We sell learning toys from our own web shop and want a block and coding kit, for children from eight, that builds a helicopter turning on a stand. Most of our returns are pieces broken in the parcel, pieces lost, and drives that died after rough handling.

1. We plan 20,000 kits a year. The aim is a factory cost of 45 euros, with tooling spread over three years.
2. A child builds it without tools and reuses its pieces for other models. No connection may need more than 50 N to pull apart.
3. The building blocks are see-through and brightly coloured.
4. On command the helicopter turns at least 80 degrees to either side. Its nose dips at least 10 degrees in a turn, then comes level by itself, also on a table that slopes by 2 degrees.
5. The rotor turns both ways, at 100 rpm or more on fresh cells. A finger that stops it feels at most 2 N at the blade tip.
6. A child may hold the stand and twist the helicopter by its tail. Nothing breaks, and it still knows its heading.
7. It runs on 4.5 V from AA cells (LR6, up to 14.5 x 50.5 mm). Reversed cells do no harm. The cells are reached only with a tool, but without dismantling the model.
8. It is programmed over our Micro-USB cable, whose plug body is 10.6 x 8.5 mm, and can also be steered from buttons on the model.
9. In motion, the model stays within a circle of 280 mm and a height of 280 mm. With cells it weighs at most 600 g.
10. It is used indoors. Hair and fingers stay out of the gears. It must pass EN 71-1 and EN 62115.
11. It ships taken apart, and the packed carton survives a drop of 1 m.

**Design reasoning**

## What the brief loads

The blocks carry little weight. The hard cases are a child's hands: pulling blocks apart, stopping the rotor, and twisting the tail while holding the stand. The cost aim adds a limit on the number of tools and drives. At 20,000 kits, a block used 32 times is made 640,000 times a year, so everything plastic is injection moulded, and each new shape has to earn its mould.

## A grid that fits a cell and a stud

The grid is 20 mm, divided into 10 mm cells. A 7 mm square stud in the middle of a cell leaves 1.5 mm to the grid line for an outer wall. On a 16 mm grid the same stud would leave 0.5 mm, and a 14.5 mm battery would no longer fit a housing one block high.

Six shapes make all 90 blocks: 32 cubes, 44 half blocks in three versions, 13 wedges and one hub. Each stud is cored, 6 mm long and 0.03 mm wider than the grip of its socket. Ribs and low lands carry that grip, so only small faces need tuning in the tool. Most studs then need about 12 N to pull out. Two fits are easier. The tops of the base plates would hold each stud with about 37 N, and the controller's four with about 150 N, so there the stud is only 0.008 mm wider: 37 x 0.008 / 0.03 = 10 N. A side frame parts from five studs of the swivels described below, which would take 60 N, so these are 0.02 mm wider: 12 x 0.02 / 0.03 = 8 N. The blocks are tinted polycarbonate, because they must be clear and tough. Housings can be opaque and are ABS, which costs less.

## Turning and dipping with one motor

The turn needs a drive. The dip could have a second one, but that means another motor, gear train, board and lead, against the cost aim. Instead, the helicopter hangs on a free hinge 20 mm in front of the turning axis. A yellow wedge under each side rests on the rear top edge of the column. When the head turns, one wedge moves forward, climbs that edge and tips the nose down, by up to about 16.6 degrees. Weight brings it level again as the head turns back.

With a plain tail, helicopter and rotor would weigh an estimated 262 g, centred 21 mm behind the hinge and 58 mm above it. They would balance at about 19.8 degrees of dip, so a stop must act earlier. With the stop at 18 degrees, a table that slopes more than 1.8 degrees toward the nose could still hold them there, and an earlier stop would come too close to the working dip. So a green cube stands on each side of the tail's end. These 8 g move the centre back to (262 x 21 + 8 x 130) / 270 = 24 mm, for balance at 22.5 degrees. Each hinge is two 19 mm plates on a rivet. Four dogs on each plate run in slots of the other and stop the swing at 18 degrees. The hinges set the side frames 5 mm off the head. Four more of the same swivels fill that gap elsewhere, which saves a mould for a spacer.

## What the turning drive must give

The weight holds the wedges down with 2.65 N x 24 mm = 64 N mm about the hinge. The column's edge is touched 20 mm out from the axis. With the 45 degree slope, each degree of turn first gives about two thirds of a degree of dip, so the drive needs 43 N mm. Friction of 0.3 on the slope raises that to about 62 N mm.

A small brushed motor gives 1.5 N mm at stall and runs at 17,000 rpm. Four gear stages give 27/8 x 50/10 x 35/10 x 35/10 = 207 to 1. After losses that is about 220 N mm at stall and 80 rated, at 82 rpm free.

A ready-made hobby servo would save design work. However, the usual type has an end stop and no clutch, so a twisted tail could strip it. Here the output gear drives its shaft through a tolerance ring that slips at 0.25 N m, or 2 N at the tail, 120 mm out. The potentiometer is keyed to the shaft behind the clutch and has no end stop, so after a slip it still reads the true heading, except in the 30 degree gap of its track.

At slip, the last teeth carry 250 / 7 = 36 N on a 3.4 mm face. That is about 80 MPa at the root, too much for acetal. The third gear, output gear and output shaft are therefore glass-filled nylon. The first and second gears see less and are plain nylon and acetal.

## A rotor slow enough to touch

The rotor motor runs at 13,000 rpm. Four equal stages of 31/10 give 92 to 1, so 140 rpm free. One gear shape serves three positions. A worm would be shorter, but at this ratio it could lock, and a hand on the blade would then load its teeth.

Stall torque is about 70 N mm after losses, which is 1 N at the tip, 71 mm out. An acetal frame carries motor, gear pins and the shaft's foot, so the train goes into its case in one piece. A coupling with a slit hub presses on the shaft's flats and brings the rotor back to two studs.

## Stand, cells and controller

Two base plates of 40 x 100 mm carry the controller. Two red piers form a bridge, and the column with the servo stands on it. The battery box plugs into the front of the controller, under the bridge, and draws out forwards. The model stays whole when the cells are changed.

The cells lie under a door with one captive screw. Shoulders at each plus contact admit the nub but not the flat end, so one reversed cell leaves the circuit open. A MOSFET backs them up against a fully reversed set. If a single reversed cell still makes contact, only 1.5 V is left, so a voltage detector on the controller's board opens a second MOSFET below 2.5 V. A slide switch cuts the supply. Resettable fuses protect each motor from a long stall: the rotor motor draws 0.5 A when stopped, and its fuse opens at 0.4 A. On worn cells, below 4.5 x 0.4 / 0.5 = 3.6 V, a stall may no longer open it, so another cut-off must be found for them.

Motors, potentiometer, switches, USB socket, pin headers, screws and pins are bought. Three flat leads run outside in loose loops with keyed plugs. The battery plug has a 2 mm pitch and fits only its own port. The tail lead has slack for the turn.

## Assembly and service

At the factory, the servo's motor, potentiometer and board are mounted on one deck and wired in the open. The gears follow, then the case closes with four screws. The rotor drive is built on its frame in the same way. The child builds piers, bridge and column, then side frames, cabin and rotor, and plugs in the leads last. A lost block is replaced by any other of its shape.

## Check against the brief

1. **Cost:** not costed; parts, assembly and moulds, spread over 60,000 kits, must be priced against the 45 euros before release. Six block shapes, one driven axis for turn and dip, shared swivels and a shared rotor gear serve it.
2. **Building:** without tools by layout, as all joints left to the child are pushed together. **Pulling apart:** to be tested. By estimate most studs need about 12 N, the battery box about 44 N, the controller 4 x 10 = 40 N and a side frame 5 x 8 = 40 N. There is little to spare: 0.002 mm more excess in the plates' tops, 0.004 mm on the box or 0.005 mm on the swivels brings these three to about 50 N. Mouldings vary by more than that, so these fits must be made springier before release. The pull is then to be tested on moulded parts, and so is whether the hinges, on one stud a side, still hold when the tail is twisted.
3. **Colour:** met for the 90 blocks, with tinted clear polycarbonate.
4. **Turn:** 90 degrees each way by layout; the drag of the tail lead is to be tested. **Dip:** up to about 16.6 degrees by layout, to be tested. **Return on a 2 degree slope:** missed. The nose stays down while the head is held to one side, and levels only as it turns back. If a fast turn throws the helicopter onto its stop, it falls back on slopes of up to 22.5 - 18 = 4.5 degrees by calculation; the drag of the rotor's lead on it is to be tested. For the buyer: may the nose stay down until the head turns back? Levelling it sooner takes a second drive.
5. **Rotor:** reversed by a bridge driver on the controller's board, to be tested; 140 rpm free by calculation, to be measured on fresh cells. **Tip force:** 1 N from motor torque by calculation; the first knock of the moving rotor is to be tested.
6. **Twisted tail:** the clutch slips at 2 N by calculation, to be tested, as is the tail lead, which winds up if the tail is taken right round; its plug must be made to let go before a wire tears. The heading is missed if the head is left in the 30 degree gap of the potentiometer's track. A sensor that reads the full circle must replace it, at extra cost; its type, its seat under the gears and its wires are still to be worked out. The rotor has no clutch. Turned by hand it drives its gears backwards, which also needs a test.
7. **Supply:** met, with three AA cells, a screwed door and a box that draws out. A 14.5 mm cell has 14.75 mm of height, and the sprung contacts give way to a length of 50.5 mm. **Reversed cells:** to be tested; a single one is kept off its contact by the shoulders, with about 0.2 mm to spare, and the cut-off at 2.5 V stands behind them.
8. **USB and buttons:** the plug body passes the 11.4 x 9.2 mm window to the socket on the controller's board, and there are four buttons; the connection and the programming are to be tested.
9. **Size:** met for the blocks against 280 mm, with 247 mm across the tail's sweep and 249 mm high with the nose on its stop. The leads' loops at full turn are to be tested. **Mass:** about 540 g by estimate, to be weighed.
10. **Gears:** met. Both trains are in cases, and the bores round their shafts are only 0.15 mm wider. The rotor drive's top is closed round its shaft, because other models may put no block over it. **EN 71-1 and EN 62115:** to be tested.
11. **Shipping:** the model comes apart by layout. **Carton drop:** to be tested, once the carton and its inserts, which aren't in the model yet, are designed.

The model that follows has neither the full-circle sensor nor a second drive. Besides the pricing, tests and other changes named above, its release waits for the sensor and for the buyer's answer on the nose, because the brief asks for a known heading and a level return.

design.py (build123d, millimetres) builds the pieces and their assembly, and ends with product, the parts list, where each made piece names the folder of its shop programs. Its other words: bodies: what moves as one, the first standing still; joins: how the copies of a body hold; joints: a tree, each at 0 in the pose drawn; holds_by: the pair that keeps a setting, or hand, or load; flexible: thin and springy; stops: copies that meet at the end of a range; couples: gears, screws, belts and cables; followers: pushed along until they touch; cables: drawn only; order: each copy with the way it comes from, and how far; show: about six seconds of the product at work; yearly: how many are made in a year; spec: the ratings, loads, sizes and flows of such a product; drives: what moves each axis; tools: tool points with their payload. Part 1 of 3:

FILE: design.py
import functools
import math

from build123d import *


X, Y, Z = Vector(1, 0, 0), Vector(0, 1, 0), Vector(0, 0, 1)
SIDES = (X, Y, -X, -Y)
UP = (Align.CENTER, Align.CENTER, Align.MIN)
DOWN = (Align.CENTER, Align.CENTER, Align.MAX)

# ================================================================ sizes
# ---- the block system
PITCH = 20
CELL = PITCH / 2  # studs and sockets stand in the middle of these cells
Q = CELL / 2
PLAY = 0.05  # each face lies this far inside the grid
EDGE = 0.3  # chamfer on edges, and lead-in on studs
FILLET, ROOT = 0.7, 0.4  # radii in mouldings: half a wall in inside corners, a quarter in sockets and at the roots of ribs
DRAFT = 0.6  # degrees
LEAN = math.tan(math.radians(DRAFT))
SOCKET = 7  # across the gripping faces
STUD_GRIP = 0.03  # a stud is this much wider than the ribs and lands of its socket; these faces are tuned in the tool against gauges
GRIP = 0.04  # on seats that only locate a part which is trapped as well
STUD_LONG, STUD_BORE = 6, 4.4
STUD_BAND = 2.8  # straight from the root, then with draft
RIB_HIGH, RIB_WIDE, RIB_PITCH = 0.8, 1.1, 2.7  # two ribs on each inner wall of a socket
LAND_HIGH = 0.15  # two low lands on each outer wall
SKIN = Q - SOCKET / 2  # outer wall, measured from the grid
WEB = SKIN - RIB_HIGH  # half of an inner wall
SHALLOW = 6.5  # depth of a socket in a housing or wedge
WEDGE_LAND = 1.2  # blunt tips of the wedge
MOUTH_RAMP = (1.5, 0.4, 6)  # long, deep and wide: lets a block's corner slide over a socket in the slope
WEDGE_SLOT, WEDGE_REACH = 1.9, 11.5  # core slots between the ribs under the slope, and their reach from its middle
WEDGE_SLOTS = [*[(x, -WEDGE_REACH, WEDGE_REACH) for x in (0, 3.3, 6.6)], *[(x, -WEDGE_REACH, 1.2) for x in (-3.3, -6.6)],
               (-Q, 2.5, 8.7)]  # x, from, to; the last one cores the stud
SWIVEL, SWIVEL_R, SWIVEL_WIDE = 19, 4.5, 5
SWIVEL_FREE_R = 8.5  # the two corners without a stud are rounder, and swing clear of a block below
SWIVEL_GRIP = 0.02  # in place of STUD_GRIP: a side frame parts from five of these studs at once
SWING = 18  # degrees each way, until the dogs of the two plates meet
DOGS, DOG_R, DOG_DEEP = 4, (5.2, 7.8), 0.8  # on each plate: their number, and the radii and depth of the slots between them
RIVET_D, RIVET_HEAD, RIVET_HIGH, RIVET_GRIP = 2, 3.5, 1.2, 2.6  # a semi-tubular rivet, rolled to a stop so that the plates stay free; drawn solid

# Sockets are (grid point, way out, depth); one that meets a cell already cored is only a window in the wall. Studs are (grid point, way out).
DIAGONAL = [Vector(Q, Q), Vector(-Q, -Q)]
CROSSED = [Vector(Q, -Q), Vector(-Q, Q)]
CUBE_ENDS = [(c + Z * CELL, Z, CELL - WEB) for c in DIAGONAL] + [(c - Z * CELL, -Z, CELL - WEB) for c in CROSSED]
CUBE_SOCKETS = CUBE_ENDS + [(s * CELL + (Z.cross(s) + Z) * Q * k, s, SKIN if s.X else CELL - WEB) for s in SIDES for k in (1, -1)]
CUBE_STUD = (Vector(-Q, -CELL, Q), -Y)
HALF_FACES = [(c + Z * Q, Z, CELL - SKIN) for c in CROSSED] + [(c - Z * Q, -Z, CELL - SKIN) for c in DIAGONAL]
HALF_SOCKETS = HALF_FACES + [(s * CELL - Z.cross(s) * Q, s, SKIN) for s in SIDES]
HUB_STUDS = [(s * CELL + Z.cross(s) * Q, s) for s in SIDES]
EDGE_STUD = HUB_STUDS[3]
LINK_STUDS = HUB_STUDS[::2]
FACE_STUD = (DIAGONAL[0] + Z * Q, Z)
WEDGE_SLOPE = Plane((Y + Z) * EDGE / 2, x_dir=X, z_dir=Y + Z)  # it lies on the chamfered edge of a block that reaches its middle
WEDGE_SOCKETS = [(WEDGE_SLOPE.origin + X * x, WEDGE_SLOPE.z_dir, SHALLOW) for x in (-Q, Q)]
WEDGE_STUD = (Vector(-Q, -Q, -CELL), -Z)
SWIVEL_STUDS = [(c + Z * SWIVEL_WIDE / 2, Z) for c in DIAGONAL]

# ---- housings in general
WALL, RIB, CORNER = 1.5, 1.2, 1
FIT = 0.1  # each side of a part that only lies in its seat
LOOSE = 0.3  # over a button, slider or light pipe, so that the case never presses it
GATE_ROOM, GATE_RELIEF = 0.5, 4  # kept free in front of a gate, for its vestige; width of the relief in a wall that faces one
FLOOR, CEILING = PLAY + WALL, PITCH - PLAY - WALL
SCREW_D, SCREW_PILOT, SCREW_CLEAR, SCREW_SINK, SCREW_BOSS, SCREW_CUP = 2.2, 1.75, 2.4, 4.6, 4.7, 7
SMALL_D, SMALL_PILOT, SMALL_CLEAR, SMALL_SINK = 1.7, 1.35, 1.85, 3.5
GROMMET_NECK, GROMMET_FLANGE, GROMMET_SLOT = (5, 3), (7, 4.6, 0.8), (3.5, 1.4)  # moulded onto its lead; drawn with a slot
WIRE_HOLE = 0.9

# ---- base plate
PLATE_WIDE, PLATE_LONG = 40, 100
PLATE_SLACK = 0.022  # the top sockets are this much wider, so that each lets its stud go at 10 N and not at 37
PLATE_Y = 10
PLATE_CELLS = [Vector(x, y) for x in range(-15, 20, 10) for y in range(-45, 50, 10)]
PLATE_SOCKETS = ([(Vector(x, s * PLATE_LONG / 2), Y * s, CELL - WEB) for x in (-Q, Q) for s in (1, -1)]
                 + [(Vector(s * PLATE_WIDE / 2, y), X * s, CELL - WEB) for y in (-35, -25, -5, 5, 25, 35) for s in (1, -1)]
                 + [(Vector(x, y, Q), Z, CELL - SKIN) for x in (-Q, Q) for y in (-35, -15, 15, 35)])

# ---- battery box, from the middle of its underside
BOX_LONG, BOX_WIDE, BOX_Y = 80, 50, -15
DOCK_X, DOCK_Z = (-15, -5), 15  # the box plugs into the core's front, and draws out from under the bridge
BOX_STUDS = [(Vector(x, BOX_WIDE / 2, DOCK_Z), Y) for x in DOCK_X]
LID_SCREW, LID_SCREW_Z, LID_BOSS = (-34.6, 0), 2.1, 6.4
CAPTIVE_D, CAPTIVE_PITCH, CAPTIVE_LONG, WAIST = 2, 0.4, 6, (1.5, 2.4)  # M2; the waist's diameter and length
CLIP_D, CLIP_THICK, CLIP_ROOM = 4, 0.4, (4.5, 0.9)  # DIN 6799 size 1.5, which keeps the screw in the lid; its recess in the boss
INSERT_Z = LID_SCREW_Z + WALL + CLIP_ROOM[1]
INSERT_D, INSERT_LONG = 3, 4  # M2
LID_SEAM, TONGUE, LID_RIB = 22.2, (3.6, 2.8), 2.4  # where lid and switch cover meet; the tongues' width and reach; height of the ribs
AA_D, AA_LONG, AA_NUB_D, AA_NUB = 14.3, 50.3, 5.1, 1.2  # IEC LR6
AA_PITCH, AA_Z, AA_LEFT = 15.4, 9, -28.6
AA_RIGHT = AA_LEFT + AA_LONG
AA_ROWS, AA_GAPS = (-AA_PITCH, 0, AA_PITCH), (-AA_PITCH / 2, AA_PITCH / 2)
CRADLES, CRADLE_WIDE, CRADLE_Z = (-16, 7), 9, 15.2
BACKING, BACKING_Z = 2.5, 5  # a wall this far beyond each end of the cells stops the leaves before they yield
NUB_GAP = 6.8  # between the two shoulders at a plus contact: the nub of an LR6 passes, and its base stays 0.2 off the leaf
STRIP, BEND_R, LEAF_WIDE, LEAF_TIP = 0.25, 1, 6, 2.5  # contacts, 5 N/mm: 2.2 N on the shortest LR6 and 7 N at most on the longest
LEAF_LEAN, LEAF_FLARE, LEAF_FREE = 15, 35, 6.5  # degrees from upright: toward the cell, away from it at the tip, and more when free
FOOT_WIDE, FOOT_NECK, FOOT_LONG, PEG_X, PEG_Y, PEG, PEG_HIGH = 9, 2.7, 8.5, 5.6, 2, 1.6, 1.4
BITE, SLIT = 0.24, (3.2, 0.4)  # four teeth in each hole bite its peg
SWITCH_X, SWITCH_Y, SLOT_LONG, SLOT_WIDE = 32, -9, 16.6, 7.4
SWITCH_BODY, SWITCH_LEVER, SWITCH_TRAVEL, SWITCH_PIN_PITCH, SWITCH_HOLE = (12.7, 6.9, 8), (4, 3, 4), 4, 4.7, 1.6
SWITCH_Z = 6.5  # top of its board
SWITCH_BOARD = ((-6.3, 5.3), (-13.1, 21), 1.6)  # spans round the switch and thickness
SWITCH_SCREWS = [(0, -10.6), (0, 10.6)]
COVER_SCREWS = [*[(SWITCH_X + u, SWITCH_Y + v) for u, v in SWITCH_SCREWS], (SWITCH_X, 19.6)]  # the first two hold the board too
COVER_SCREW_Z = SWITCH_Z - SWITCH_BOARD[2] - WALL
BOX_LEAD_Y, BOX_LEAD_Z = SWITCH_Y - SWITCH_PIN_PITCH / 2, 3.9
NOTCH_WIDE, NOTCH_DRAFT = 5.4, 3  # the grommet's notch at the rim, and the degrees that its edges lean
SWITCH_PADS = {"lead": [(-4.8, -3.6), (-4.8, -1.1)], "cells": [(-4.8, 3), (-4.8, 17.7)]}  # plus, minus

# ---- core, from the middle of its underside
CORE_LONG, CORE_WIDE, CORE_Y = 80, 55, 37.5
CORE_STUDS = [(Vector(x, y), -Z) for x in (-25, 25) for y in (-12.5, 7.5)]
CORE_SOCKETS = [(Vector(x, -CORE_WIDE / 2, DOCK_Z), -Y, SHALLOW) for x in DOCK_X]
CORE_SCREWS = [(x, y) for x in (-33.5, 33.5) for y in (-21, 21)]
CORE_BOARD, CORE_BOARD_Z = (75, 51, 1.6), 8.4
BOARD_TOP = CORE_BOARD_Z + CORE_BOARD[2]
PIN_PITCH, PIN_HOLE, PIN_LONG, PIN_TAIL, HEADER_HIGH = 2.54, 1, 6, 3, 2.5  # 0.1 inch headers; a pin is a quarter of the pitch square
POWER_PITCH, POWER_PLUG = 2, (6.6, 3.8)  # too wide for a motor port, too fine for the other headers; no other plug enters its flat well
OUT_ROW, IN_ROW = 5.5, -10
PORTS = {"V0": (-29.5, OUT_ROW, 2, 1), "V1": (-17, OUT_ROW, 2, 1), "V2": (-2, OUT_ROW, 4, 3), "V6": (15, OUT_ROW, 4, 3),
         "K0": (-30, IN_ROW, 2, 4), "K2": (-17, IN_ROW, 2, 3), "K4": (-2, IN_ROW, 4, 3),
         "power": (32, -13.5, 2, 1, POWER_PITCH)}  # x, y, columns, rows, and the pitch where it differs
WELL_ROOM, WELL_Z, KEY_WIDE, KEY_HIGH = 0.4, 12.2, 1, 0.8
PLUG_HIGH, PLUG_DEEP = 18, 5
BUTTON_CROSS, BUTTON_OFF = Vector(27, 14.5), 6.5  # behind the column
BUTTONS = [BUTTON_CROSS + s * BUTTON_OFF for s in SIDES]
BUTTON_D, BUTTON_FLANGE, BUTTON_STEM, BUTTON_PROUD = 5, 6.2, 2.6, 1
TACT, TACT_BODY, TACT_HIGH, TACT_KNOB, TACT_TRAVEL = 4.5, 2.8, 3.8, 2.4, 0.25
LAMPS, PIPE_D, PIPE_FLATS, PIPE_BODY, PIPE_ARCH = [(19, -13.5), (19, -8.5), (24, 1.5)], 2, 1.5, 3.4, 1.2
RESET, RESET_D = (33, -5), 1.6
USB_SOCKET, USB_PROUD = (5, 7.5, 2.6), 0.5  # Micro-B: long, wide and high; its mouth stands so far over the board's edge
USB_Y, USB_Z, USB_WINDOW = 4.5, BOARD_TOP + USB_SOCKET[2] / 2, (11.4, 9.2)  # takes the 10.6 x 8.5 overmould of a Micro-B plug

# ---- gears
PRESSURE_ANGLE = 20
BACKLASH = 0.06  # off each tooth, in modules
SHIFT = 0.3  # on the pinions; the wheels take it back
ADDENDUM, DEDENDUM = 0.95, 1.2
RUN, PIN_RUN = 0.15, 0.12  # a bore is this much wider than a journal, or than a steel pin; with more, under one pair of teeth would mesh
END_FLOAT = 0.15  # each side of a gear
TIGHT, PIN_GRIP, KNURL = 0.01, 0.03, 0.08  # press fits on a thin steel shaft: of brass, of plastic, and on a knurl
BORE_LEAD = 0.2  # chamfer on bores under 2 mm
DIMPLE = (1.4, 0.4)  # wide and deep: the gate's pip stays below the running face
GATE_TRACK = 1.2  # width of the groove along which a gear's gate passes
GATE_R = {"first": 2.4, "second": 4, "wheel": 3.5, "hub": 5, "shaft": 3.2, "spindle": 2.2}

# ---- servo, from its axis at its underside
SERVO_Y, SERVO_Z, SERVO_HIGH, SERVO_SEAM, SERVO_WALL = 10, 60, 40, 20, 1.3
SERVO_X_SPAN, SERVO_Y_SPAN = (PLAY - CELL, CELL - PLAY), (PLAY - PITCH, CELL - PLAY)
SERVO_FLOOR, SERVO_CEILING = PLAY + SERVO_WALL, SERVO_HIGH - PLAY - SERVO_WALL
SERVO_SOCKETS = [(Vector(s * CELL, -15, Q), X * s, CELL - WEB) for s in (1, -1)]
SERVO_STUD = (Vector(Q, -PITCH, 15), -Y)
SERVO_ROOF = 9.7  # over the side sockets
SERVO_SCREWS, SERVO_POST, SERVO_SCREW_Z = [(x, y) for x in (-7, 7) for y in (7, -17)], 3.5, 38.5
DECK_Z, DECK_TOP = 26, 27.4
FINE, COARSE = 0.3, 0.4  # modules
SERVO_STAGES = [(FINE, 8, 27), (FINE, 10, 50), (COARSE, 10, 35), (COARSE, 10, 35)]  # module, pinion, wheel
SERVO_PIN_Y = -FINE * sum(SERVO_STAGES[1][1:]) / 2
SERVO_MOTOR_Y = SERVO_PIN_Y - FINE * sum(SERVO_STAGES[0][1:]) / 2
SERVO_GEARS = [(27.6, 1.4, 3.5), (29.3, 1.6, 4.7), (31.2, 2.6, 6.6)]  # underside, width of the wheel, whole height
OUTPUT_Z, OUTPUT_WIDE, OUTPUT_HUB = 34.1, 3.4, 12
COLLAR_D, COLLAR_HIGH = 9.4, 0.8  # on the output shaft, under its gear
CLUTCH_SEAT, CLUTCH_BORE, CLUTCH_WIDE = 7, 8, 3  # for a tolerance ring 7 x 3, which slips between gear and shaft at 0.25 N m
CLUTCH_STRIP, CLUTCH_WAVES = 0.15, 12
OUTPUT_HIGH = COLLAR_HIGH + CLUTCH_WIDE
SERVO_PIN_D, SERVO_PIN_LONG = 1.2, 13
JOURNAL, BUSH_D, BUSH_FLANGE, BUSH_SUNK, THRUST_RING = 6, 7.8, 12, 0.5, 9.2
BUSH_Z = SERVO_HIGH - PLAY - BUSH_SUNK  # under its flange
BUSH_KEY = (1.2, 0.7)  # wide and proud
SPINDLE_FLANGE, SPINDLE_THICK = 7.2, 2.2
SPLINE, SPLINE_HIGH, BLOCK_FLOOR = (5.4, 1.8), 2.1, 3.5  # a cross: length and width of its bars
RELIEF = 0.3  # off the inner face of a rotary block, for the thrust faces: case and blocks stay on the grid
BLOCK_FACE = PLAY + RELIEF
CENTRE_SCREW_LONG = 5
YAW = 90  # each way
POT_D, POT_HIGH, POT_COLLAR, POT_SHAFT, POT_FLAT, POT_TAG_Y, POT_TAG = 9, 4.5, 4, 1.5, 1.1, -3, 2
POT_PEG_Y, POT_PEG_D = 3.9, 1  # keeps its body from turning
POT_KEYED = 3  # depth of its shaft's hole in the output shaft
M20 = dict(d=10, flats=8, long=15, boss=(4, 0.6), rear=None, shaft=(1, 3), tags=(3.5, 0, 1))  # the pinion is pressed flush with the shaft's end
SERVO_BOARD, SERVO_BOARD_Y = (16.4, 24.5, 1.2), -8.9
SERVO_BOARD_Z = DECK_Z - SERVO_BOARD[1]
SADDLE_DEEP, SADDLE_REACH, JAWS = 3, 0.5, (5.8, 7.8)  # under the deck: the motor's saddle reaches past its middle; x span of the board's jaws
SERVO_LEAD_Z = SERVO_SEAM - GROMMET_NECK[1] / 2
PAD_PITCH = 2.2
SERVO_PADS = {"motor": [(s * M20["tags"][0], 9.3) for s in (1, -1)], "lead": [(s * PAD_PITCH, 12) for s in (1, 0, -1)], "pot": [(s * PAD_PITCH, 15.3) for s in (1, 0, -1)]}
ROTARY_SOCKETS = [(c + Z * Q, Z, SHALLOW) for c in CROSSED] + [(Vector(-Q, -CELL), -Y, SHALLOW)]

# ---- gear motor, from its shaft at its top face; each half lies with x to the rear and y up
CASE_X_SPAN, CASE_Y_SPAN = (PLAY - PITCH, 50 - PLAY), (PLAY - 2 * PITCH, -PLAY)
CASE_CELLS = [(-15, -5), (45, -15), (-5, -35), (-15, -25), (5, -25)]
CASE_SCREWS, CASE_SCREW_Z, SPIGOT = [(36, -6.3), (-7, -15), (19, -33)], 2.5, 1
SPIGOT_SEAT, SPIGOT_FREE = SCREW_BOSS - FIT, 0.4  # a recess that locates a boss, and how much wider it is where it must not
ROTOR_STAGE, ROTOR_STAGES = (COARSE, 10, 31), 4
ROTOR_CENTRES = COARSE * sum(ROTOR_STAGE[1:]) / 2
ROTOR_MOTOR_Y, ROTOR_MOTOR_Z = ROTOR_STAGES * ROTOR_CENTRES, -16
GEAR_Z, GEAR_STEP, GEAR_WIDE, GEAR_HIGH, PINION_HIGH = -14.4, 2.9, 2.4, 5.6, 4.1
GEAR_PIN_D, GEAR_PIN_LONG, GEAR_PIN_TOP, SHELF_WIDE, SHELF_THICK = 1.5, 10, 1.2, 3.1, 2.2  # a pin stands so far above its gear
GEAR_PIN_Z = GEAR_HIGH + GEAR_PIN_TOP - GEAR_PIN_LONG  # its foot, from the gear's underside
FRAME_SPAN, FRAME_THICK = (-3, 39.2), 1.3  # the gear frame, along the train
FRAME_LEDGE, FRAME_KEEPERS = (0, 21), [(11, 13.6), (36, 40)]  # ribs of the case under and over it
GEAR_SEATS = [(ROTOR_MOTOR_Y - (k + 1) * ROTOR_CENTRES, GEAR_Z + k * GEAR_STEP) for k in range(ROTOR_STAGES)]  # the last is the output shaft
SHAFT_D, SHAFT_END, SHAFT_FLATS, SHAFT_COLLAR, SHAFT_BORE, SHAFT_TOP = 5.5, 5, 3.8, 8, 1.8, 7
SHAFT_FOOT_D, SHAFT_FOOT_Z = 2.8, -13
COUPLING_HUB, COUPLING_Z, COUPLING_PLATE = 9, 0.5, 2
COUPLING_SLIT, JAW_BAND, JAW_GRIP = 1.2, 2.5, 0.1  # the slit hub's two jaws press a band at the root of the flats: it goes on and off with about 12 N
M030 = dict(d=15.5, flats=12, long=18.6, boss=(6, 1.4), rear=(4, 1.5), shaft=(1.5, 4.7), tags=(4.5, 3.5, 2.2))
CASE_LEAD_Z = -35.8
COUPLING_STUDS = [(c + Z * CELL, Z) for c in DIAGONAL]

# ---- the build
HEAD_Z = SERVO_Z + SERVO_HIGH + CELL  # top of the rotary block, and the height of the pitch axis
PITCH_Y = -10
MOTOR_TOP = 70  # above the pitch axis
ROTOR_TURN = 23  # degrees off the grid


# ================================================================ features
def facing(at, out):
    """The plane through a point that looks along an axis."""
    return Plane(at, x_dir=Y if abs(out.X) > 0.5 else X, z_dir=out)


def about(middle, size):
    return middle - size / 2, middle + size / 2


def inside(span, wall):
    return span[0] + wall, span[1] - wall


def pad(x, y, z, mode=Mode.ADD, r=0, draft=DRAFT):
    """Adds or cuts a block between the spans x and y: full size at z[0], and drafted toward z[1]."""
    with BuildSketch(Plane.XY.offset(z[0])) as outline:
        with Locations((sum(x) / 2, sum(y) / 2)):
            Rectangle(abs(x[1] - x[0]), abs(y[1] - y[0]))
        if r:
            fillet(outline.vertices(), r)
    extrude(outline.sketch, z[1] - z[0], taper=draft, mode=mode)


def tapered(x, y, z, draft=DRAFT):
    """A pad as a shape of its own, with plane faces that take round fillets."""
    with BuildPart() as shape:
        pad(about(0, x[1] - x[0]), about(0, y[1] - y[0]), (0, abs(z[1] - z[0])), draft=draft)
    return facing((sum(x) / 2, sum(y) / 2, z[0]), Z if z[1] > z[0] else -Z).location * shape.part


def pocket(x, y, z, mode=Mode.SUBTRACT, draft=DRAFT):
    """Cuts a pocket like a pad from its mouth z[0], with fillets in its corners and round its floor."""
    with BuildPart() as room:
        add(tapered(x, y, z, draft))
        mouth = room.faces().sort_by(Axis.Z)[0 if z[1] > z[0] else -1]
        fillet(room.edges() - mouth.edges(), FILLET)
    add(room.part, mode=mode)


def rooted(part, x, y, z):
    """Adds a rib or block like a pad, with a fillet all round its root."""
    add(tapered(x, y, (z[0] - math.copysign(FIT, z[1] - z[0]), z[1])))
    fillet(part.edges(Select.NEW), ROOT)


def guide(x, y, z, lead=EDGE, draft=DRAFT):
    """Adds a rib like a pad, with a lead-in round its free end z[1]."""
    neck = z[1] - math.copysign(lead, z[1] - z[0])
    lean = abs(neck - z[0]) * math.tan(math.radians(draft))
    pad(x, y, (z[0], neck), draft=draft)
    pad(inside(sorted(x), lean), inside(sorted(y), lean), (neck, z[1]), draft=45)


def posts(points, d, z, mode=Mode.ADD, draft=DRAFT):
    """Adds posts or cuts holes: d across at z[0], and drafted toward z[1]."""
    high = abs(z[1] - z[0])
    with Locations(*[facing((x, y, z[0]), Z if z[1] > z[0] else -Z) for x, y, *_ in points]):
        if draft:
            Cone(d / 2, d / 2 - high * math.tan(math.radians(draft)), high, align=UP, mode=mode)
        else:
            Cylinder(d / 2, high, align=UP, mode=mode)


def bores(points, d, z):
    posts(points, d, z, Mode.SUBTRACT, 0)


def led_bores(points, d, z, lead=EDGE):
    """Cuts bores with a lead-in at their mouth z[0]."""
    bores(points, d, z)
    posts(points, d + 2 * lead, (z[0], z[0] + math.copysign(lead, z[1] - z[0])), Mode.SUBTRACT, 45)


def boss(d, z, at=(0, 0)):
    posts([at], d, z, draft=0)


def spigot(d, z, lead=EDGE):
    """Adds a round with a lead-in at its free end z[1]."""
    neck = z[1] - math.copysign(lead, z[1] - z[0])
    boss(d, (z[0], neck))
    posts(AXIS, d, (neck, z[1]), draft=45)


def dimple(radius, z, way=1):
    """Cuts the recess for a pin gate into the face at the height z; way is up or down into the piece."""
    bores([(radius, 0)], DIMPLE[0], (z, z + way * DIMPLE[1]))


def gate_track(radius, z, at=(0, 0)):
    """Cuts the ring groove along which the gate of a gear passes."""
    with BuildSketch(Plane.XY.offset(z[0])) as ring:
        with Locations(at):
            Circle(radius + GATE_TRACK / 2)
            Circle(radius - GATE_TRACK / 2, mode=Mode.SUBTRACT)
    extrude(ring.sketch, z[1] - z[0], mode=Mode.SUBTRACT)


def flatted(d, flats, z, mode=Mode.ADD, at=(0, 0)):
    """Adds or cuts a round with two flats that look along y."""
    with BuildSketch(Plane.XY.offset(z[0])) as section:
        with Locations(at):
            Circle(d / 2)
            Rectangle(d, flats, mode=Mode.INTERSECT)
    extrude(section.sketch, z[1] - z[0], mode=mode)


def sector(r, middle, arc, z, mode=Mode.ADD):
    """Adds or cuts a part of a ring between the radii r, arc degrees long about the angle middle."""
    with BuildSketch(Plane.XY.offset(z[0])) as section:
        Circle(r[1])
        Circle(r[0], mode=Mode.SUBTRACT)
        Polygon((0, 0), *[X.rotate(Axis.Z, angle) * 3 * r[1] for angle in about(middle, arc)], align=None, mode=Mode.INTERSECT)
    extrude(section.sketch, z[1] - z[0], mode=mode)


AXIS = [(0, 0)]


# ================================================================ blocks
@functools.cache
def socket_room(depth, walls, eased, crossed, wide):
    """A socket below z = 0. The walls have draft; the stud is gripped by the straight crests of two ribs on each wall
    that is listed (by its angle), and of two low lands on each other wall. Eased crests take draft behind the band.
    The corners are filleted, except where a stud's square edge lies: between two plain walls, between a plain wall and
    a floor that is crossed by a stud from the side, and in a window."""
    lean = depth * LEAN
    reach = {angle: SOCKET / 2 + (RIB_HIGH if angle in walls else LAND_HIGH) for angle in (0, 90, 180, 270)}
    with BuildPart() as room:
        add(tapered((-reach[180], reach[0]), (-reach[270], reach[90]), (0, -depth)))
        if depth > SKIN:
            floor, *_, mouth = room.faces().sort_by(Axis.Z)
            rounded = [room.faces().sort_by(Axis((0, 0, 0), X.rotate(Axis.Z, angle)))[-1] for angle in walls] + ([] if crossed else [floor])
            fillet([edge for edge in room.edges() - mouth.edges() if any(edge in face.edges() for face in rounded)], ROOT)
        with BuildPart(mode=Mode.SUBTRACT):
            for angle in reach:
                out = X.rotate(Axis.Z, angle)
                with BuildSketch(Plane(out * (SOCKET / 2 - RIB_HIGH / 2), x_dir=Z.cross(out), z_dir=out)):
                    with GridLocations(RIB_PITCH, 0, 2, 1):
                        Trapezoid(RIB_WIDE + 2 * lean, depth, 90 - DRAFT, align=(Align.CENTER, Align.MAX))
                extrude(amount=2 * RIB_HIGH)
            band = STUD_BAND if eased else depth
            pad(about(0, wide), about(0, wide), (0, -band), Mode.SUBTRACT, draft=0)
            if eased:
                pad(about(0, wide), about(0, wide), (-band, -depth), Mode.SUBTRACT)
    return room.part


def inward(at, out, axes=(X, Y, Z)):
    """The ways from a socket toward the middle lines of its face."""
    return [a * -math.copysign(1, a.dot(at)) for a in axes if abs(a.dot(out)) < 0.5 and abs(a.dot(at)) > 1e-6]


def socket(at, out, depth, ribbed=None, eased=False, wide=SOCKET):
    """The room of a socket on the grid point at; its ribs stand on the walls toward the middle of the face."""
    plane = facing(at, out)
    ways = inward(at, out) if ribbed is None else ribbed
    walls = tuple(round(math.degrees(math.atan2(w.dot(plane.y_dir), w.dot(plane.x_dir)))) % 360 for w in ways)
    return plane.location * socket_room(depth, walls, eased, crossed=(at, out, depth) in HALF_FACES, wide=wide)


def stud(at, out, root=PLAY, hollow=True, grip=STUD_GRIP):
    """A hollow square stud on the grid point at; it reaches root into its block."""
    side = about(0, SOCKET + grip)
    with BuildPart() as peg:
        pad(side, side, (-root, STUD_BAND), draft=0)
        pad(side, side, (STUD_BAND, STUD_LONG))
        chamfer(peg.faces().sort_by(Axis.Z)[-1].edges(), EDGE)
        if hollow:
            pocket(about(0, STUD_BORE), about(0, STUD_BORE), (STUD_LONG, 0), draft=1)
    return facing(at, out).location * peg.part


def block(high, sockets, studs):
    with BuildPart() as part:
        Box(PITCH - 2 * PLAY, PITCH - 2 * PLAY, high - 2 * PLAY)
        chamfer(part.edges(), EDGE)
        add([socket(*where) for where in sockets], mode=Mode.SUBTRACT)
        add([stud(*where) for where in studs])
    return part.part


def make_cube():
    return block(PITCH, CUBE_SOCKETS, [CUBE_STUD])


def make_edge_half():
    return block(CELL, HALF_SOCKETS, [EDGE_STUD])


def make_face_half():
    return block(CELL, HALF_SOCKETS, [FACE_STUD])


def make_link_half():
    return block(CELL, HALF_SOCKETS, LINK_STUDS)


def make_hub():
    return block(CELL, HALF_SOCKETS, HUB_STUDS)


def wedge_slots():
    """The core slots that leave ribs under the wedge's slope; they run square to the slope and through the stud."""
    under = SOCKET / 2 + SKIN + 2 * FIT  # between here and there they stop short of the sockets
    with BuildPart() as slots:
        for x, near, far in WEDGE_SLOTS:
            pad(about(x, WEDGE_SLOT), (near, far), (-PITCH, -SHALLOW - SKIN))
            for span in ((near, -under), (under, far)):
                if span[0] < span[1]:
                    pad(about(x, WEDGE_SLOT), span, (-PITCH, -SKIN))
    return WEDGE_SLOPE.location * slots.part


def wedge_sockets():
    long, deep, wide = MOUTH_RAMP
    with BuildPart() as rooms:
        for at, out, depth in WEDGE_SOCKETS:
            add(socket(at, out, depth, inward(at, out, [X]), eased=True))
            with BuildSketch(Plane(at, x_dir=out.cross(X), z_dir=X)) as mouth:
                Trapezoid(SOCKET + 2 * long, deep, math.degrees(math.atan(deep / long)), rotation=180, align=(Align.CENTER, Align.MIN))
            extrude(mouth.sketch, wide / 2, both=True)
    return list(rooms.solids())


def make_wedge():
    h = CELL - PLAY
    tip = h + EDGE - WEDGE_LAND
    with BuildPart() as wedge:
        with BuildSketch(Plane.YZ):
            Polygon((-h, -h), (tip, -h), (tip, WEDGE_LAND - h), (WEDGE_LAND - h, tip), (-h, tip), align=None)
        extrude(amount=h, both=True)
        chamfer([e for f in wedge.faces().filter_by(Axis.X) for e in f.edges()], EDGE)
        add(wedge_sockets(), mode=Mode.SUBTRACT)
        add(stud(*WEDGE_STUD, hollow=False))  # cored by the slots, not from its tip
        add(wedge_slots(), mode=Mode.SUBTRACT)
    return wedge.part


def make_swivel_plate():
    """Two are riveted back to back, their studs crossed or in line; the dogs of each run in the slots of the other."""
    face, step = SWIVEL_WIDE / 2 - PLAY, 360 / DOGS
    dog = step / 2 - SWING
    with BuildPart() as plate:
        with BuildSketch(Plane.XY.offset(PLAY)) as outline:
            Rectangle(SWIVEL, SWIVEL)
            fillet([v for v in outline.vertices() if v.X * v.Y > 0], SWIVEL_R)
            fillet([v for v in outline.vertices() if v.X * v.Y < 0], SWIVEL_FREE_R)
        extrude(amount=face - PLAY)
        chamfer(plate.edges().group_by(Axis.Z)[0], EDGE)
        for k in range(DOGS):
            sector(DOG_R, (k - 0.25) * step, step - dog, (PLAY, PLAY + DOG_DEEP), Mode.SUBTRACT)
            sector(inside(DOG_R, 2 * FIT), (k + 0.25) * step, dog, (PLAY, FIT - DOG_DEEP))
        for at, out in SWIVEL_STUDS:
            add(stud(at, out, grip=SWIVEL_GRIP))
        with Locations((0, 0, face)):
            CounterBoreHole((RIVET_D + RUN) / 2, RIVET_HEAD / 2 + FIT, face - RIVET_GRIP / 2 + PLAY)
    return plate.part


def plate_rooms(way):
    """The sockets of a base plate that open one way; downward, the cored cells that no socket uses."""
    if way != -Z:
        across = Y if way.X else X
        wide = SOCKET + (PLATE_SLACK if way == Z else 0)
        return [socket(at, out, depth, [across, -across], eased=out == Z, wide=wide) for at, out, depth in PLATE_SOCKETS if out == way]
    used = [Vector(at.X, at.Y) - Vector(out.X, out.Y) * Q for at, out, _ in PLATE_SOCKETS]
    with BuildPart() as cells:
        for c in PLATE_CELLS:
            if c not in used:
                spans = [(max(m - Q + WEB, SKIN - size / 2), min(m + Q - WEB, size / 2 - SKIN)) for m, size in ((c.X, PLATE_WIDE), (c.Y, PLATE_LONG))]
                pocket(*spans, (-Q, Q - SKIN), Mode.ADD)
    return list(cells.solids())


def make_base_plate():
    with BuildPart() as plate:
        Box(PLATE_WIDE - 2 * PLAY, PLATE_LONG - 2 * PLAY, CELL - 2 * PLAY)
        chamfer(plate.edges(), EDGE)
        for way in (*SIDES, Z, -Z):
            add(plate_rooms(way), mode=Mode.SUBTRACT)
    return plate.part


# ================================================================ battery box and core
def cup(x, y, z, wall):
    """Adds an open shell: its rim lies at z[0], its closed face at z[1]."""
    way = Z if z[1] > z[0] else -Z
    with BuildPart() as shell:
        pad(x, y, z, r=CORNER)
        chamfer(shell.faces().sort_by(Axis((0, 0, 0), way))[-1].edges(), EDGE)
        pocket(inside(x, wall), inside(y, wall), (z[0], z[1] - wall * way.Z))
    add(shell.part)


def lid(x, wide, screws, seat):
    """Adds an inset lid over the span x, with a hollow tower for each screw, whose head bears at the height seat."""
    pad(x, lid_span(wide), (PLAY, FLOOR), r=CORNER, draft=0)
    posts(screws, SCREW_CUP, (FLOOR, seat + WALL))
    posts(screws, SCREW_SINK, (PLAY, seat), Mode.SUBTRACT)
    bores(screws, SCREW_CLEAR, (seat, seat + WALL))


def lid_span(size):
    return inside(about(0, size), FLOOR + 2 * FIT)


def lid_relief(long):
    """Cuts the room for a lid's gate into the inside of its shell's left wall."""
    pad(about(lid_span(long)[0], 2 * GATE_ROOM), about(0, GATE_RELIEF), (PLAY, FLOOR), Mode.SUBTRACT, draft=0)


def leaf_path():
    """A contact's mid line from the heel: (first bend's centre, length of the leaf, second bend's centre)."""
    r, lean = BEND_R + STRIP / 2, math.radians(LEAF_LEAN)
    along, back = Vector(math.sin(lean), math.cos(lean)), Vector(-math.cos(lean), math.sin(lean))
    heel = Vector(0, STRIP / 2 + r)
    long = (CEILING - AA_Z - heel.Y - 2 * r * back.Y) / along.Y
    return heel, long, heel + back * 2 * r + along * long


LEAF_REACH = leaf_path()[2].X + BEND_R + STRIP  # from the heel to the cell


def peg_hole():
    """A push-on hole: slits at its corners leave four sprung teeth."""
    with BuildSketch() as hole:
        Rectangle(PEG - BITE, PEG - BITE)
        for turn in (45, -45):
            Rectangle(*SLIT, rotation=turn)
    return hole.sketch


def contact(rows):
    """A foot with two peg holes and a sprung leaf for each cell; the foot lies on z = 0 and points to the cell."""
    heel, long, _ = leaf_path()
    r = BEND_R + STRIP / 2
    with BuildPart() as strip:
        with BuildSketch(Plane.XZ) as section:
            with BuildLine() as path:
                foot = Line((FOOT_LONG / 2, STRIP / 2), (0, STRIP / 2))
                root = JernArc(foot @ 1, foot % 1, r, -90 - LEAF_LEAN)
                leaf = PolarLine(root @ 1, long, 90 - LEAF_LEAN)
                crest = JernArc(leaf @ 1, leaf % 1, r, LEAF_LEAN + LEAF_FLARE)
                PolarLine(crest @ 1, LEAF_TIP, 90 + LEAF_FLARE)
            trace(path.line, STRIP)
        for y in rows:
            extrude(Pos(0, y) * section.sketch, LEAF_WIDE / 2, both=True)
        pad((FOOT_NECK, FOOT_LONG), (rows[0] - FOOT_WIDE / 2, rows[-1] + FOOT_WIDE / 2), (0, STRIP), r=2 * STRIP, draft=0)
        with BuildSketch() as holes:
            with Locations(*[(PEG_X, y + s * PEG_Y) for y in rows for s in (1, -1)]):
                add(peg_hole())
        extrude(holes.sketch, STRIP, mode=Mode.SUBTRACT)
    return strip.part


BRIDGE_ROWS = about(0, AA_PITCH)
LEFT_HEEL, RIGHT_HEEL = AA_LEFT - LEAF_REACH, AA_RIGHT + LEAF_REACH


def make_end_contact():
    return contact([0])


def make_bridge_contact():
    return contact(BRIDGE_ROWS)


def lead_notch():
    """The room for the grommet in the tray's rim; it narrows until it grips the neck."""
    with BuildPart() as room:
        pad(about(BOX_LONG / 2 - PLAY - WALL / 2, 2 * WALL), about(BOX_LEAD_Y, NOTCH_WIDE), (PLAY, BOX_LEAD_Z + GROMMET_NECK[1] / 2), draft=NOTCH_DRAFT)
    return room.part


def make_battery_tray():
    x, y = inside(about(0, BOX_LONG), PLAY), inside(about(0, BOX_WIDE), PLAY)
    across, back = inside(y, WALL / 2), RIB + FIT
    left, right = AA_LEFT - BACKING, AA_RIGHT + BACKING
    pegs = [(at, row + s * PEG_Y) for at in (LEFT_HEEL + PEG_X, RIGHT_HEEL - PEG_X) for row in AA_ROWS for s in (1, -1)]
    lid_z = LID_SCREW_Z + WALL
    with BuildPart() as tray:
        cup(x, y, (PLAY, PITCH - PLAY), WALL)
        for row in AA_ROWS:  # cradles
            for at in CRADLES:
                pad(about(at, RIB), about(row, CRADLE_WIDE), (CEILING, CRADLE_Z))
            with Locations(Plane((AA_LEFT, row, AA_Z), z_dir=X)):
                Cylinder(AA_D / 2 + 1.5 * FIT, AA_LONG, align=UP, mode=Mode.SUBTRACT)
        # The walls behind the contacts; the right one shuts off the switch, and has a slot for each wire and tongue
        rooted(tray, (left - back, left), across, (CEILING, BACKING_Z))
        ends = [across[0], *(edge for gap in AA_GAPS for edge in about(gap, TONGUE[0] + 4 * FIT)), across[1]]
        for span in zip(ends[::2], ends[1::2]):
            rooted(tray, (right, right + back), span, (CEILING, FLOOR))
        for row in AA_ROWS:  # shoulders at the plus contacts; the middle cell lies the other way round
            reach = (AA_RIGHT - AA_NUB, right + back / 2) if row else (left - back / 2, AA_LEFT + AA_NUB)
            for s in (1, -1):
                guide(reach, about(row + s * (NUB_GAP + back) / 2, back), (CEILING, BACKING_Z + 2 * EDGE))
        with Locations(*[(u, v, CEILING) for u, v in pegs]):
            Box(PEG, PEG, PEG_HIGH, align=DOWN)
        for row in AA_ROWS[::2]:  # the lid lies on these ribs
            pad((x[0] + WALL / 2, x[0] + 2.5 * WALL), about(row, back), (CEILING, FLOOR))
        posts([LID_SCREW], LID_BOSS, (CEILING, lid_z))
        pad((x[0] + WALL / 2, LID_SCREW[0]), about(LID_SCREW[1], INSERT_D), (CEILING, lid_z))
        bores([LID_SCREW], CLIP_ROOM[0], (lid_z, INSERT_Z))
        led_bores([LID_SCREW], INSERT_D, (INSERT_Z, INSERT_Z + INSERT_LONG + WALL), BORE_LEAD)
        posts([LID_SCREW], INSERT_D - 2 * FIT, (lid_z, CEILING), Mode.SUBTRACT)
        for (u, v), end in zip(COVER_SCREWS, (SWITCH_Z, SWITCH_Z, COVER_SCREW_Z + WALL)):
            posts([(u, v)], SCREW_BOSS, (CEILING, end))
            if abs(v) > AA_PITCH:
                pad(about(u, RIB), (v, math.copysign(across[1], v)), (CEILING, SWITCH_Z))
            posts([(u, v)], SCREW_PILOT, (end, CEILING), Mode.SUBTRACT)
        pad(about(SWITCH_X, SLOT_WIDE), about(SWITCH_Y, SLOT_LONG), (CEILING, PITCH), Mode.SUBTRACT, r=CORNER / 2, draft=0)
        add(lead_notch(), mode=Mode.SUBTRACT)
        lid_relief(BOX_LONG)
        for at, out in BOX_STUDS:
            add(stud(at, out, root=EDGE))
    return tray.part


def make_battery_lid():
    """The door over the cells. Undone, its captive screw lifts it by 4 degrees, and its two tongues draw out over the switch cover."""
    x, top = (lid_span(BOX_LONG)[0], LID_SEAM - 2 * FIT), FLOOR + LID_RIB
    with BuildPart() as door:
        for gap in AA_GAPS:  # a rib between the cells ends in each tongue
            pad((LID_SCREW[0], x[1] - WALL), about(gap, RIB), (FLOOR, top))
            pad((x[1] - 2 * WALL, x[1]), about(gap, TONGUE[0]), (FLOOR, FLOOR + FIT + WALL), draft=0)
            pad((x[1], LID_SEAM + TONGUE[1]), about(gap, TONGUE[0]), (FLOOR + FIT, FLOOR + FIT + WALL), draft=0)
        for s in (1, -1):  # these stiffen the corners beside the screw
            pad(about(LID_SCREW[0], RIB), (s * (SCREW_CUP - RIB) / 2, s * (lid_span(BOX_WIDE)[1] - CORNER)), (FLOOR, LID_SCREW_Z + WALL - 2 * FIT))
        lid(x, BOX_WIDE, [LID_SCREW], LID_SCREW_Z)
    return door.part


def make_switch_cover():
    """Stays on when cells are changed: it hides the switch board, and shuts the notch under the grommet."""
    edge, tab = BOX_LONG / 2 - FLOOR, about(BOX_LEAD_Y, NOTCH_WIDE - 5 * FIT)
    with BuildPart() as cover:
        lid((LID_SEAM, lid_span(BOX_LONG)[1]), BOX_WIDE, COVER_SCREWS, COVER_SCREW_Z)
        pad((edge - RIB, edge + WALL - FIT), tab, (PLAY, FLOOR), draft=0)
        pad((edge + FIT, edge + WALL - FIT), tab, (FLOOR, BOX_LEAD_Z - GROMMET_NECK[1] / 2), draft=0)
    return cover.part


def make_slider():
    """Its underside is 1 above z = 0, the top of the switch; it slides along x."""
    long, base = SLOT_LONG - SWITCH_TRAVEL - 2 * LOOSE, SWITCH_Z + SWITCH_BODY[2]
    under, top = CEILING - LOOSE - base, PITCH - PLAY - base
    with BuildPart() as slider:
        pad(about(0, long), about(0, SLOT_WIDE + 1.5 * RIB), (under - 1, under), draft=0)
        pad(about(0, long), about(0, SLOT_WIDE - 4 * FIT), (under, top), r=CORNER / 2, draft=0)
        pad(about(0, SWITCH_LEVER[0] + 2 * RIB), about(0, SWITCH_LEVER[1] + 2 * RIB), (under - 1, 1), draft=0)
        pad(about(0, SWITCH_LEVER[0] + RUN), about(0, SWITCH_LEVER[1] + RUN), (1, SWITCH_LEVER[2]), Mode.SUBTRACT, draft=0)
        for s in (1, -1):  # finger grooves
            pad(about(s * long / 3, 1), about(0, SLOT_WIDE - 2), (top, top - 4 * FIT), Mode.SUBTRACT, draft=0)
    return slider.part


def make_switch_board():
    x, y, thick = SWITCH_BOARD
    with BuildPart() as board:
        pad(x, y, (0, thick), draft=0)
        bores(SWITCH_SCREWS, SCREW_CLEAR, (0, thick))
        bores([(0, k * SWITCH_PIN_PITCH) for k in (-1, 0, 1)], SWITCH_HOLE, (0, thick))
        bores(sum(SWITCH_PADS.values(), []), WIRE_HOLE, (0, thick))
    return board.part


def pins_of(x, y, columns, rows, pitch=PIN_PITCH):
    """The pins of a header, column by column from the front."""
    return [(x + (i - (columns - 1) / 2) * pitch, y + (j - (rows - 1) / 2) * pitch) for i in range(columns) for j in range(rows)]


def plug_size(columns, rows, pitch):
    return POWER_PLUG if pitch == POWER_PITCH else (columns * pitch, max(rows * pitch, PLUG_DEEP))


def well(x, y, columns, rows, pitch=PIN_PITCH):
    """The room of a port, with a keyway at the front for each plug that it takes."""
    wide, deep = (size + 2 * WELL_ROOM for size in plug_size(columns, rows, pitch))
    with BuildPart() as room:
        pad(about(x, wide), about(y, deep), (PITCH, WELL_Z))
        for key, _ in pins_of(x, y, columns if rows > 1 else 1, 1):
            pad(about(key, KEY_WIDE + 5 * FIT), (y - deep / 2 - KEY_HIGH, y), (PITCH, WELL_Z))
    return room.part


def core_sockets():
    return [socket(at, out, depth, [X, -X]) for at, out, depth in CORE_SOCKETS]


def make_core_top():
    x, y = inside(about(0, CORE_LONG), PLAY), inside(about(0, CORE_WIDE), PLAY)
    with BuildPart() as top:
        cup(x, y, (PLAY, PITCH - PLAY), WALL)
        for port in PORTS.values():
            room = well(*port)
            size = room.bounding_box()
            rooted(top, inside((size.min.X, size.max.X), -RIB), inside((size.min.Y, size.max.Y), -RIB), (CEILING, WELL_Z))
            add(room, mode=Mode.SUBTRACT)
        rooted(top, inside(DOCK_X, -SOCKET / 2 - RIB_HIGH - RIB), (y[0] + WALL / 2, y[0] + SHALLOW + RIB), (CEILING, BOARD_TOP + LOOSE))
        add(core_sockets(), mode=Mode.SUBTRACT)
        posts(CORE_SCREWS, SCREW_BOSS, (CEILING, BOARD_TOP))
        for u, v in CORE_SCREWS:
            pad((u, math.copysign(x[1] - WALL / 2, u)), about(v, RIB), (CEILING, BOARD_TOP + 1))
        posts(CORE_SCREWS, SCREW_PILOT, (BOARD_TOP, CEILING), Mode.SUBTRACT)
        bores(BUTTONS, BUTTON_D + 3 * FIT, (CEILING, PITCH))
        for lamp in LAMPS:
            flatted(PIPE_D + RUN, PIPE_FLATS + RUN, (CEILING, PITCH), Mode.SUBTRACT, lamp)
        bores([RESET], RESET_D, (CEILING, PITCH))
        lid_relief(CORE_LONG)
        with BuildSketch(facing((x[1], USB_Y, USB_Z), X)):
            RectangleRounded(*USB_WINDOW, CORNER)
        extrude(amount=-2 * WALL, mode=Mode.SUBTRACT)
    return top.part


def make_core_bottom():
    with BuildPart() as bottom:
        lid(lid_span(CORE_LONG), CORE_WIDE, CORE_SCREWS, CORE_BOARD_Z - WALL)
        for at, out in CORE_STUDS:
            add(stud(at, out))
        for x in (-PITCH - 3, 7, BUTTON_CROSS.X - 3):  # ribs that back the board under ports and buttons
            rooted(bottom, about(x, RIB), about(0, CORE_WIDE - PITCH), (FLOOR, CORE_BOARD_Z))
    return bottom.part


def make_core_board():
    long, wide, thick = CORE_BOARD
    with BuildPart() as board:
        pad(about(0, long), about(0, wide), (0, thick), draft=0)
        bores(CORE_SCREWS, SCREW_CLEAR, (0, thick))
        bores([pin for port in PORTS.values() for pin in pins_of(*port)], PIN_HOLE, (0, thick))
    return board.part


def make_button():
    """Its stem stands on z = 0, on the switch's plunger."""
    under = CEILING - LOOSE - BOARD_TOP - TACT_HIGH
    with BuildPart() as button:
        boss(BUTTON_D, (under, under + LOOSE + WALL + BUTTON_PROUD))
        fillet(button.edges().sort_by(Axis.Z)[-1], CORNER / 2)
        boss(BUTTON_FLANGE, (under - 1, under))
        posts(AXIS, BUTTON_STEM, (under - 1, 0), draft=1)
    return button.part


def make_light_pipe():
    """Its shoulder is z = 0, under the core's top; it stands on the board, astride its lamp."""
    foot = BOARD_TOP + LOOSE - CEILING
    with BuildPart() as pipe:
        flatted(PIPE_D, PIPE_FLATS, (0, LOOSE + WALL))
        chamfer(pipe.edges().group_by(Axis.Z)[-1], 2 * FIT)
        posts(AXIS, PIPE_BODY, (0, foot))
        pad(about(0, PIPE_ARCH), about(0, 2 * PIPE_BODY), (foot, foot + PIPE_ARCH), Mode.SUBTRACT, draft=0)
    return pipe.part


# ================================================================ gears
def teeth(module, count, shift, z):
    """Adds an involute gear between the heights z, with a tooth on +x."""
    alpha = math.radians(PRESSURE_ANGLE)
    pitch = module * count / 2
    base, tip, root = pitch * math.cos(alpha), pitch + module * (ADDENDUM + shift), pitch - module * (DEDENDUM - shift)
    involute = lambda a: math.tan(a) - a
    half = lambda r: (math.pi / 2 + 2 * shift * math.tan(alpha) - BACKLASH) / count + involute(alpha) - involute(math.acos(min(base / r, 1)))
    polar = lambda r, a: (r * math.cos(a), r * math.sin(a))
    step, middle = 2 * math.pi / count, (root + tip) / 2
    with BuildSketch(Plane.XY.offset(z[0])) as outline:
        with BuildLine():
            for k in range(count):
                a = k * step
                ThreePointArc(*[polar(r, a - half(r)) for r in (root, middle, tip)])
                Line(polar(tip, a - half(tip)), polar(tip, a + half(tip)))
                ThreePointArc(*[polar(r, a + half(r)) for r in (tip, middle, root)])
                Line(polar(root, a + half(root)), polar(root, a + step - half(root)))
        make_face()
    extrude(outline.sketch, z[1] - z[0])


def compound_gear(driven, driving, wide, high, pin, gate=GATE_R["wheel"]):
    """The wheel of one stage under the pinion of the next."""
    with BuildPart() as gear:
        teeth(driven[0], driven[2], -SHIFT, (0, wide))
        teeth(driving[0], driving[1], SHIFT, (wide, high))
        led_bores(AXIS, pin + PIN_RUN, (0, high), BORE_LEAD)
        dimple(gate, 0)
    return gear.part


def pinion(stage, high, bore, deep):
    with BuildPart() as gear:
        teeth(stage[0], stage[1], SHIFT, (0, high))
        led_bores(AXIS, bore, (0, deep), BORE_LEAD)
    return gear.part


# ================================================================ servo
def make_first_gear():
    return compound_gear(*SERVO_STAGES[0:2], *SERVO_GEARS[0][1:], SERVO_PIN_D, GATE_R["first"])


def make_second_gear():
    return compound_gear(*SERVO_STAGES[1:3], *SERVO_GEARS[1][1:], POT_SHAFT, GATE_R["second"])


def make_third_gear():
    return compound_gear(*SERVO_STAGES[2:4], *SERVO_GEARS[2][1:], SERVO_PIN_D)


def splined_end(root, shoulder):
    """Adds a journal up to the height shoulder, and above it the cross for a rotary block, with the pilot hole for its screw."""
    top = shoulder + SPLINE_HIGH
    spigot(JOURNAL, (root, shoulder), BORE_LEAD)
    for long, wide in (SPLINE, SPLINE[::-1]):
        guide(about(0, long), about(0, wide), (shoulder - BORE_LEAD, top), draft=0)
    bores(AXIS, SMALL_PILOT, (top, shoulder - BLOCK_FACE + BLOCK_FLOOR - CENTRE_SCREW_LONG - 2 * EDGE))


def make_output_gear():
    """A toothed ring on the output shaft's collar; only the clutch ring in its bore turns the shaft."""
    module, _, count = SERVO_STAGES[3]
    with BuildPart() as gear:
        teeth(module, count, -SHIFT, (0, OUTPUT_WIDE))
        boss(OUTPUT_HUB, (OUTPUT_WIDE, OUTPUT_HIGH))
        bores(AXIS, COLLAR_D + 2 * FIT, (0, COLLAR_HIGH))
        led_bores(AXIS, CLUTCH_BORE, (COLLAR_HIGH, OUTPUT_HIGH))
        dimple(GATE_R["hub"], OUTPUT_HIGH, -1)
    return gear.part

def make_output_shaft():
    """It has no end stop, and the potentiometer turns with it: a hand can force it round, and the servo finds its place again."""
    with BuildPart() as shaft:
        boss(COLLAR_D, (0, COLLAR_HIGH))
        spigot(CLUTCH_SEAT, (COLLAR_HIGH, OUTPUT_HIGH))
        splined_end(OUTPUT_HIGH, SERVO_HIGH + BLOCK_FACE - OUTPUT_Z)
        with BuildSketch():  # keyed to the potentiometer's shaft; the flat is a little tight, against backlash
            Circle((POT_SHAFT + GRIP / 2) / 2)
            with Locations((0, POT_FLAT - GRIP - POT_SHAFT / 2)):
                Rectangle(POT_SHAFT, POT_SHAFT, align=(Align.CENTER, Align.MIN), mode=Mode.SUBTRACT)
        extrude(amount=POT_KEYED, mode=Mode.SUBTRACT)
        posts(AXIS, POT_SHAFT + 2 * EDGE, (0, 3 * EDGE), Mode.SUBTRACT, 45)
        dimple(GATE_R["shaft"], 0)
    return shaft.part


def make_spindle():
    """The idler's axle; z = 0 is the face that lies on the floor of the case, and the cross points to +z."""
    with BuildPart() as spindle:
        boss(SPINDLE_FLANGE, (-SPINDLE_THICK, 0))
        splined_end(0, SERVO_FLOOR + BLOCK_FACE)
        dimple(GATE_R["spindle"], -SPINDLE_THICK)
    return spindle.part


def make_bush():
    """Its flange lies in a recess of the case at z = 0, and bears the rotary block, which shuts it in."""
    foot, top = OUTPUT_Z + OUTPUT_HIGH + END_FLOAT - BUSH_Z, SERVO_HIGH + BLOCK_FACE - BUSH_Z
    with BuildPart() as bush:
        spigot(BUSH_D, (0, foot), BORE_LEAD)
        pad(about(0, BUSH_KEY[0]), (0, -BUSH_D / 2 - BUSH_KEY[1]), (0, foot + EDGE), draft=0)
        boss(BUSH_FLANGE, (0, top))
        led_bores(AXIS, JOURNAL + RUN, (foot, top), BORE_LEAD)
    return bush.part


def rotary_rooms(way):
    """What is cored out of a rotary block from one side."""
    rooms = [socket(at, out, depth, [] if out == Z else [X], eased=True) for at, out, depth in ROTARY_SOCKETS if out == way]
    if way == -Y:
        return rooms
    with BuildPart() as cored:
        if way == Z:
            add(rooms)
            posts(AXIS, SMALL_SINK + 5 * FIT, (Q, BLOCK_FLOOR - Q), draft=1)
        else:
            for c, depth in ((CROSSED[0], BLOCK_FLOOR - WALL), (CROSSED[1], BLOCK_FLOOR - WALL), (DIAGONAL[0], CELL - SKIN)):
                pocket(about(c.X, SOCKET), about(c.Y, SOCKET), (-Q, depth - Q), Mode.ADD)
            pocket(about(-Q, SOCKET), (SHALLOW + RIB - CELL, 2 * FIT), (-Q, Q - SKIN), Mode.ADD)  # behind the front socket
            posts(AXIS, BUSH_D, (Q, -Q), Mode.SUBTRACT)
            for long, wide in (SPLINE, SPLINE[::-1]):
                pad(about(0, long + PLAY), about(0, wide + PLAY), (-Q, BLOCK_FACE + SPLINE_HIGH - Q), draft=0)
            posts(AXIS, SMALL_CLEAR, (-Q, BLOCK_FLOOR - Q), draft=0)
    return list(cored.solids())


def make_rotary_block():
    with BuildPart() as rotary:
        with Locations((0, 0, RELIEF / 2)):
            Box(PITCH - 2 * PLAY, PITCH - 2 * PLAY, CELL - 2 * PLAY - RELIEF)
        chamfer(rotary.edges(), EDGE)
        for way in (Z, -Z, -Y):
            add(rotary_rooms(way), mode=Mode.SUBTRACT)
        add(stud(*EDGE_STUD))
    return rotary.part


def corner_posts(d, z):
    """Adds the four screw posts of the servo, d across at their ends, each joined to its corner by two webs."""
    posts(SERVO_SCREWS, d + 2 * abs(z[1] - z[0]) * LEAN, z)
    reach = CELL - SERVO_WALL / 2 - SERVO_SCREWS[-2][0]
    for x, y in SERVO_SCREWS:
        u, v = x + math.copysign(reach, x), y + math.copysign(reach, y)
        pad((x - math.copysign(RIB, x), u), (y, v), z)
        pad((x, u), (y - math.copysign(RIB, y), v), z)


def servo_sockets():
    return [socket(at, out, depth, [Y]) for at, out, depth in SERVO_SOCKETS]


def make_servo_bottom():
    x, y = SERVO_X_SPAN, SERVO_Y_SPAN
    groove = inside((SERVO_BOARD_Y, SERVO_BOARD_Y + SERVO_BOARD[2]), -FIT)
    with BuildPart() as case:
        cup(x, y, (SERVO_SEAM, PLAY), SERVO_WALL)
        pad(inside(x, SERVO_WALL / 2), (y[0] + SERVO_WALL / 2, groove[0]), (SERVO_FLOOR, SERVO_ROOF))
        pad(about(0, RIB), (y[0] + SERVO_WALL / 2, SERVO_BOARD_Y - RIB), (SERVO_ROOF, DECK_Z - M20["long"] - FIT))  # keeps the motor in its seat
        for s in (1, -1):  # ribs under the potentiometer, and grooves for the board
            pad((s * (SPINDLE_FLANGE / 2 + FIT), s * (x[1] - SERVO_WALL / 2)), about(0, RIB + FIT), (SERVO_FLOOR, SERVO_SEAM))
            fillet(case.edges(Select.NEW), ROOT)
            pad((s * (SPINDLE_FLANGE / 2 + 3 * FIT), s * (POT_D / 2 + RIB)), about(0, RIB - 2 * FIT), (SERVO_SEAM, DECK_Z - POT_HIGH - FIT), draft=0)
            for rib in ((groove[0] - WALL, groove[0]), (groove[1], groove[1] + WALL)):
                guide((s * (x[1] - 3), s * (x[1] - SERVO_WALL / 2)), rib, (SERVO_FLOOR, SERVO_SEAM))
        corner_posts(SERVO_POST + FIT, (SERVO_FLOOR, SERVO_SEAM))
        posts(SERVO_SCREWS, SERVO_POST, (SERVO_SEAM, DECK_Z))
        posts(SERVO_SCREWS, SMALL_PILOT, (DECK_Z, SERVO_SEAM - 1), Mode.SUBTRACT)
        boss(THRUST_RING, (PLAY, PLAY - RELIEF))
        led_bores(AXIS, JOURNAL + RUN, (SERVO_FLOOR, -RELIEF))
        pad(about(0, GROMMET_NECK[0]), about(y[1] - SERVO_WALL / 2, 2 * SERVO_WALL), (SERVO_SEAM, SERVO_SEAM - GROMMET_NECK[1]), Mode.SUBTRACT)
        add(servo_sockets(), mode=Mode.SUBTRACT)
        add(stud(*SERVO_STUD, root=EDGE))
    return case.part
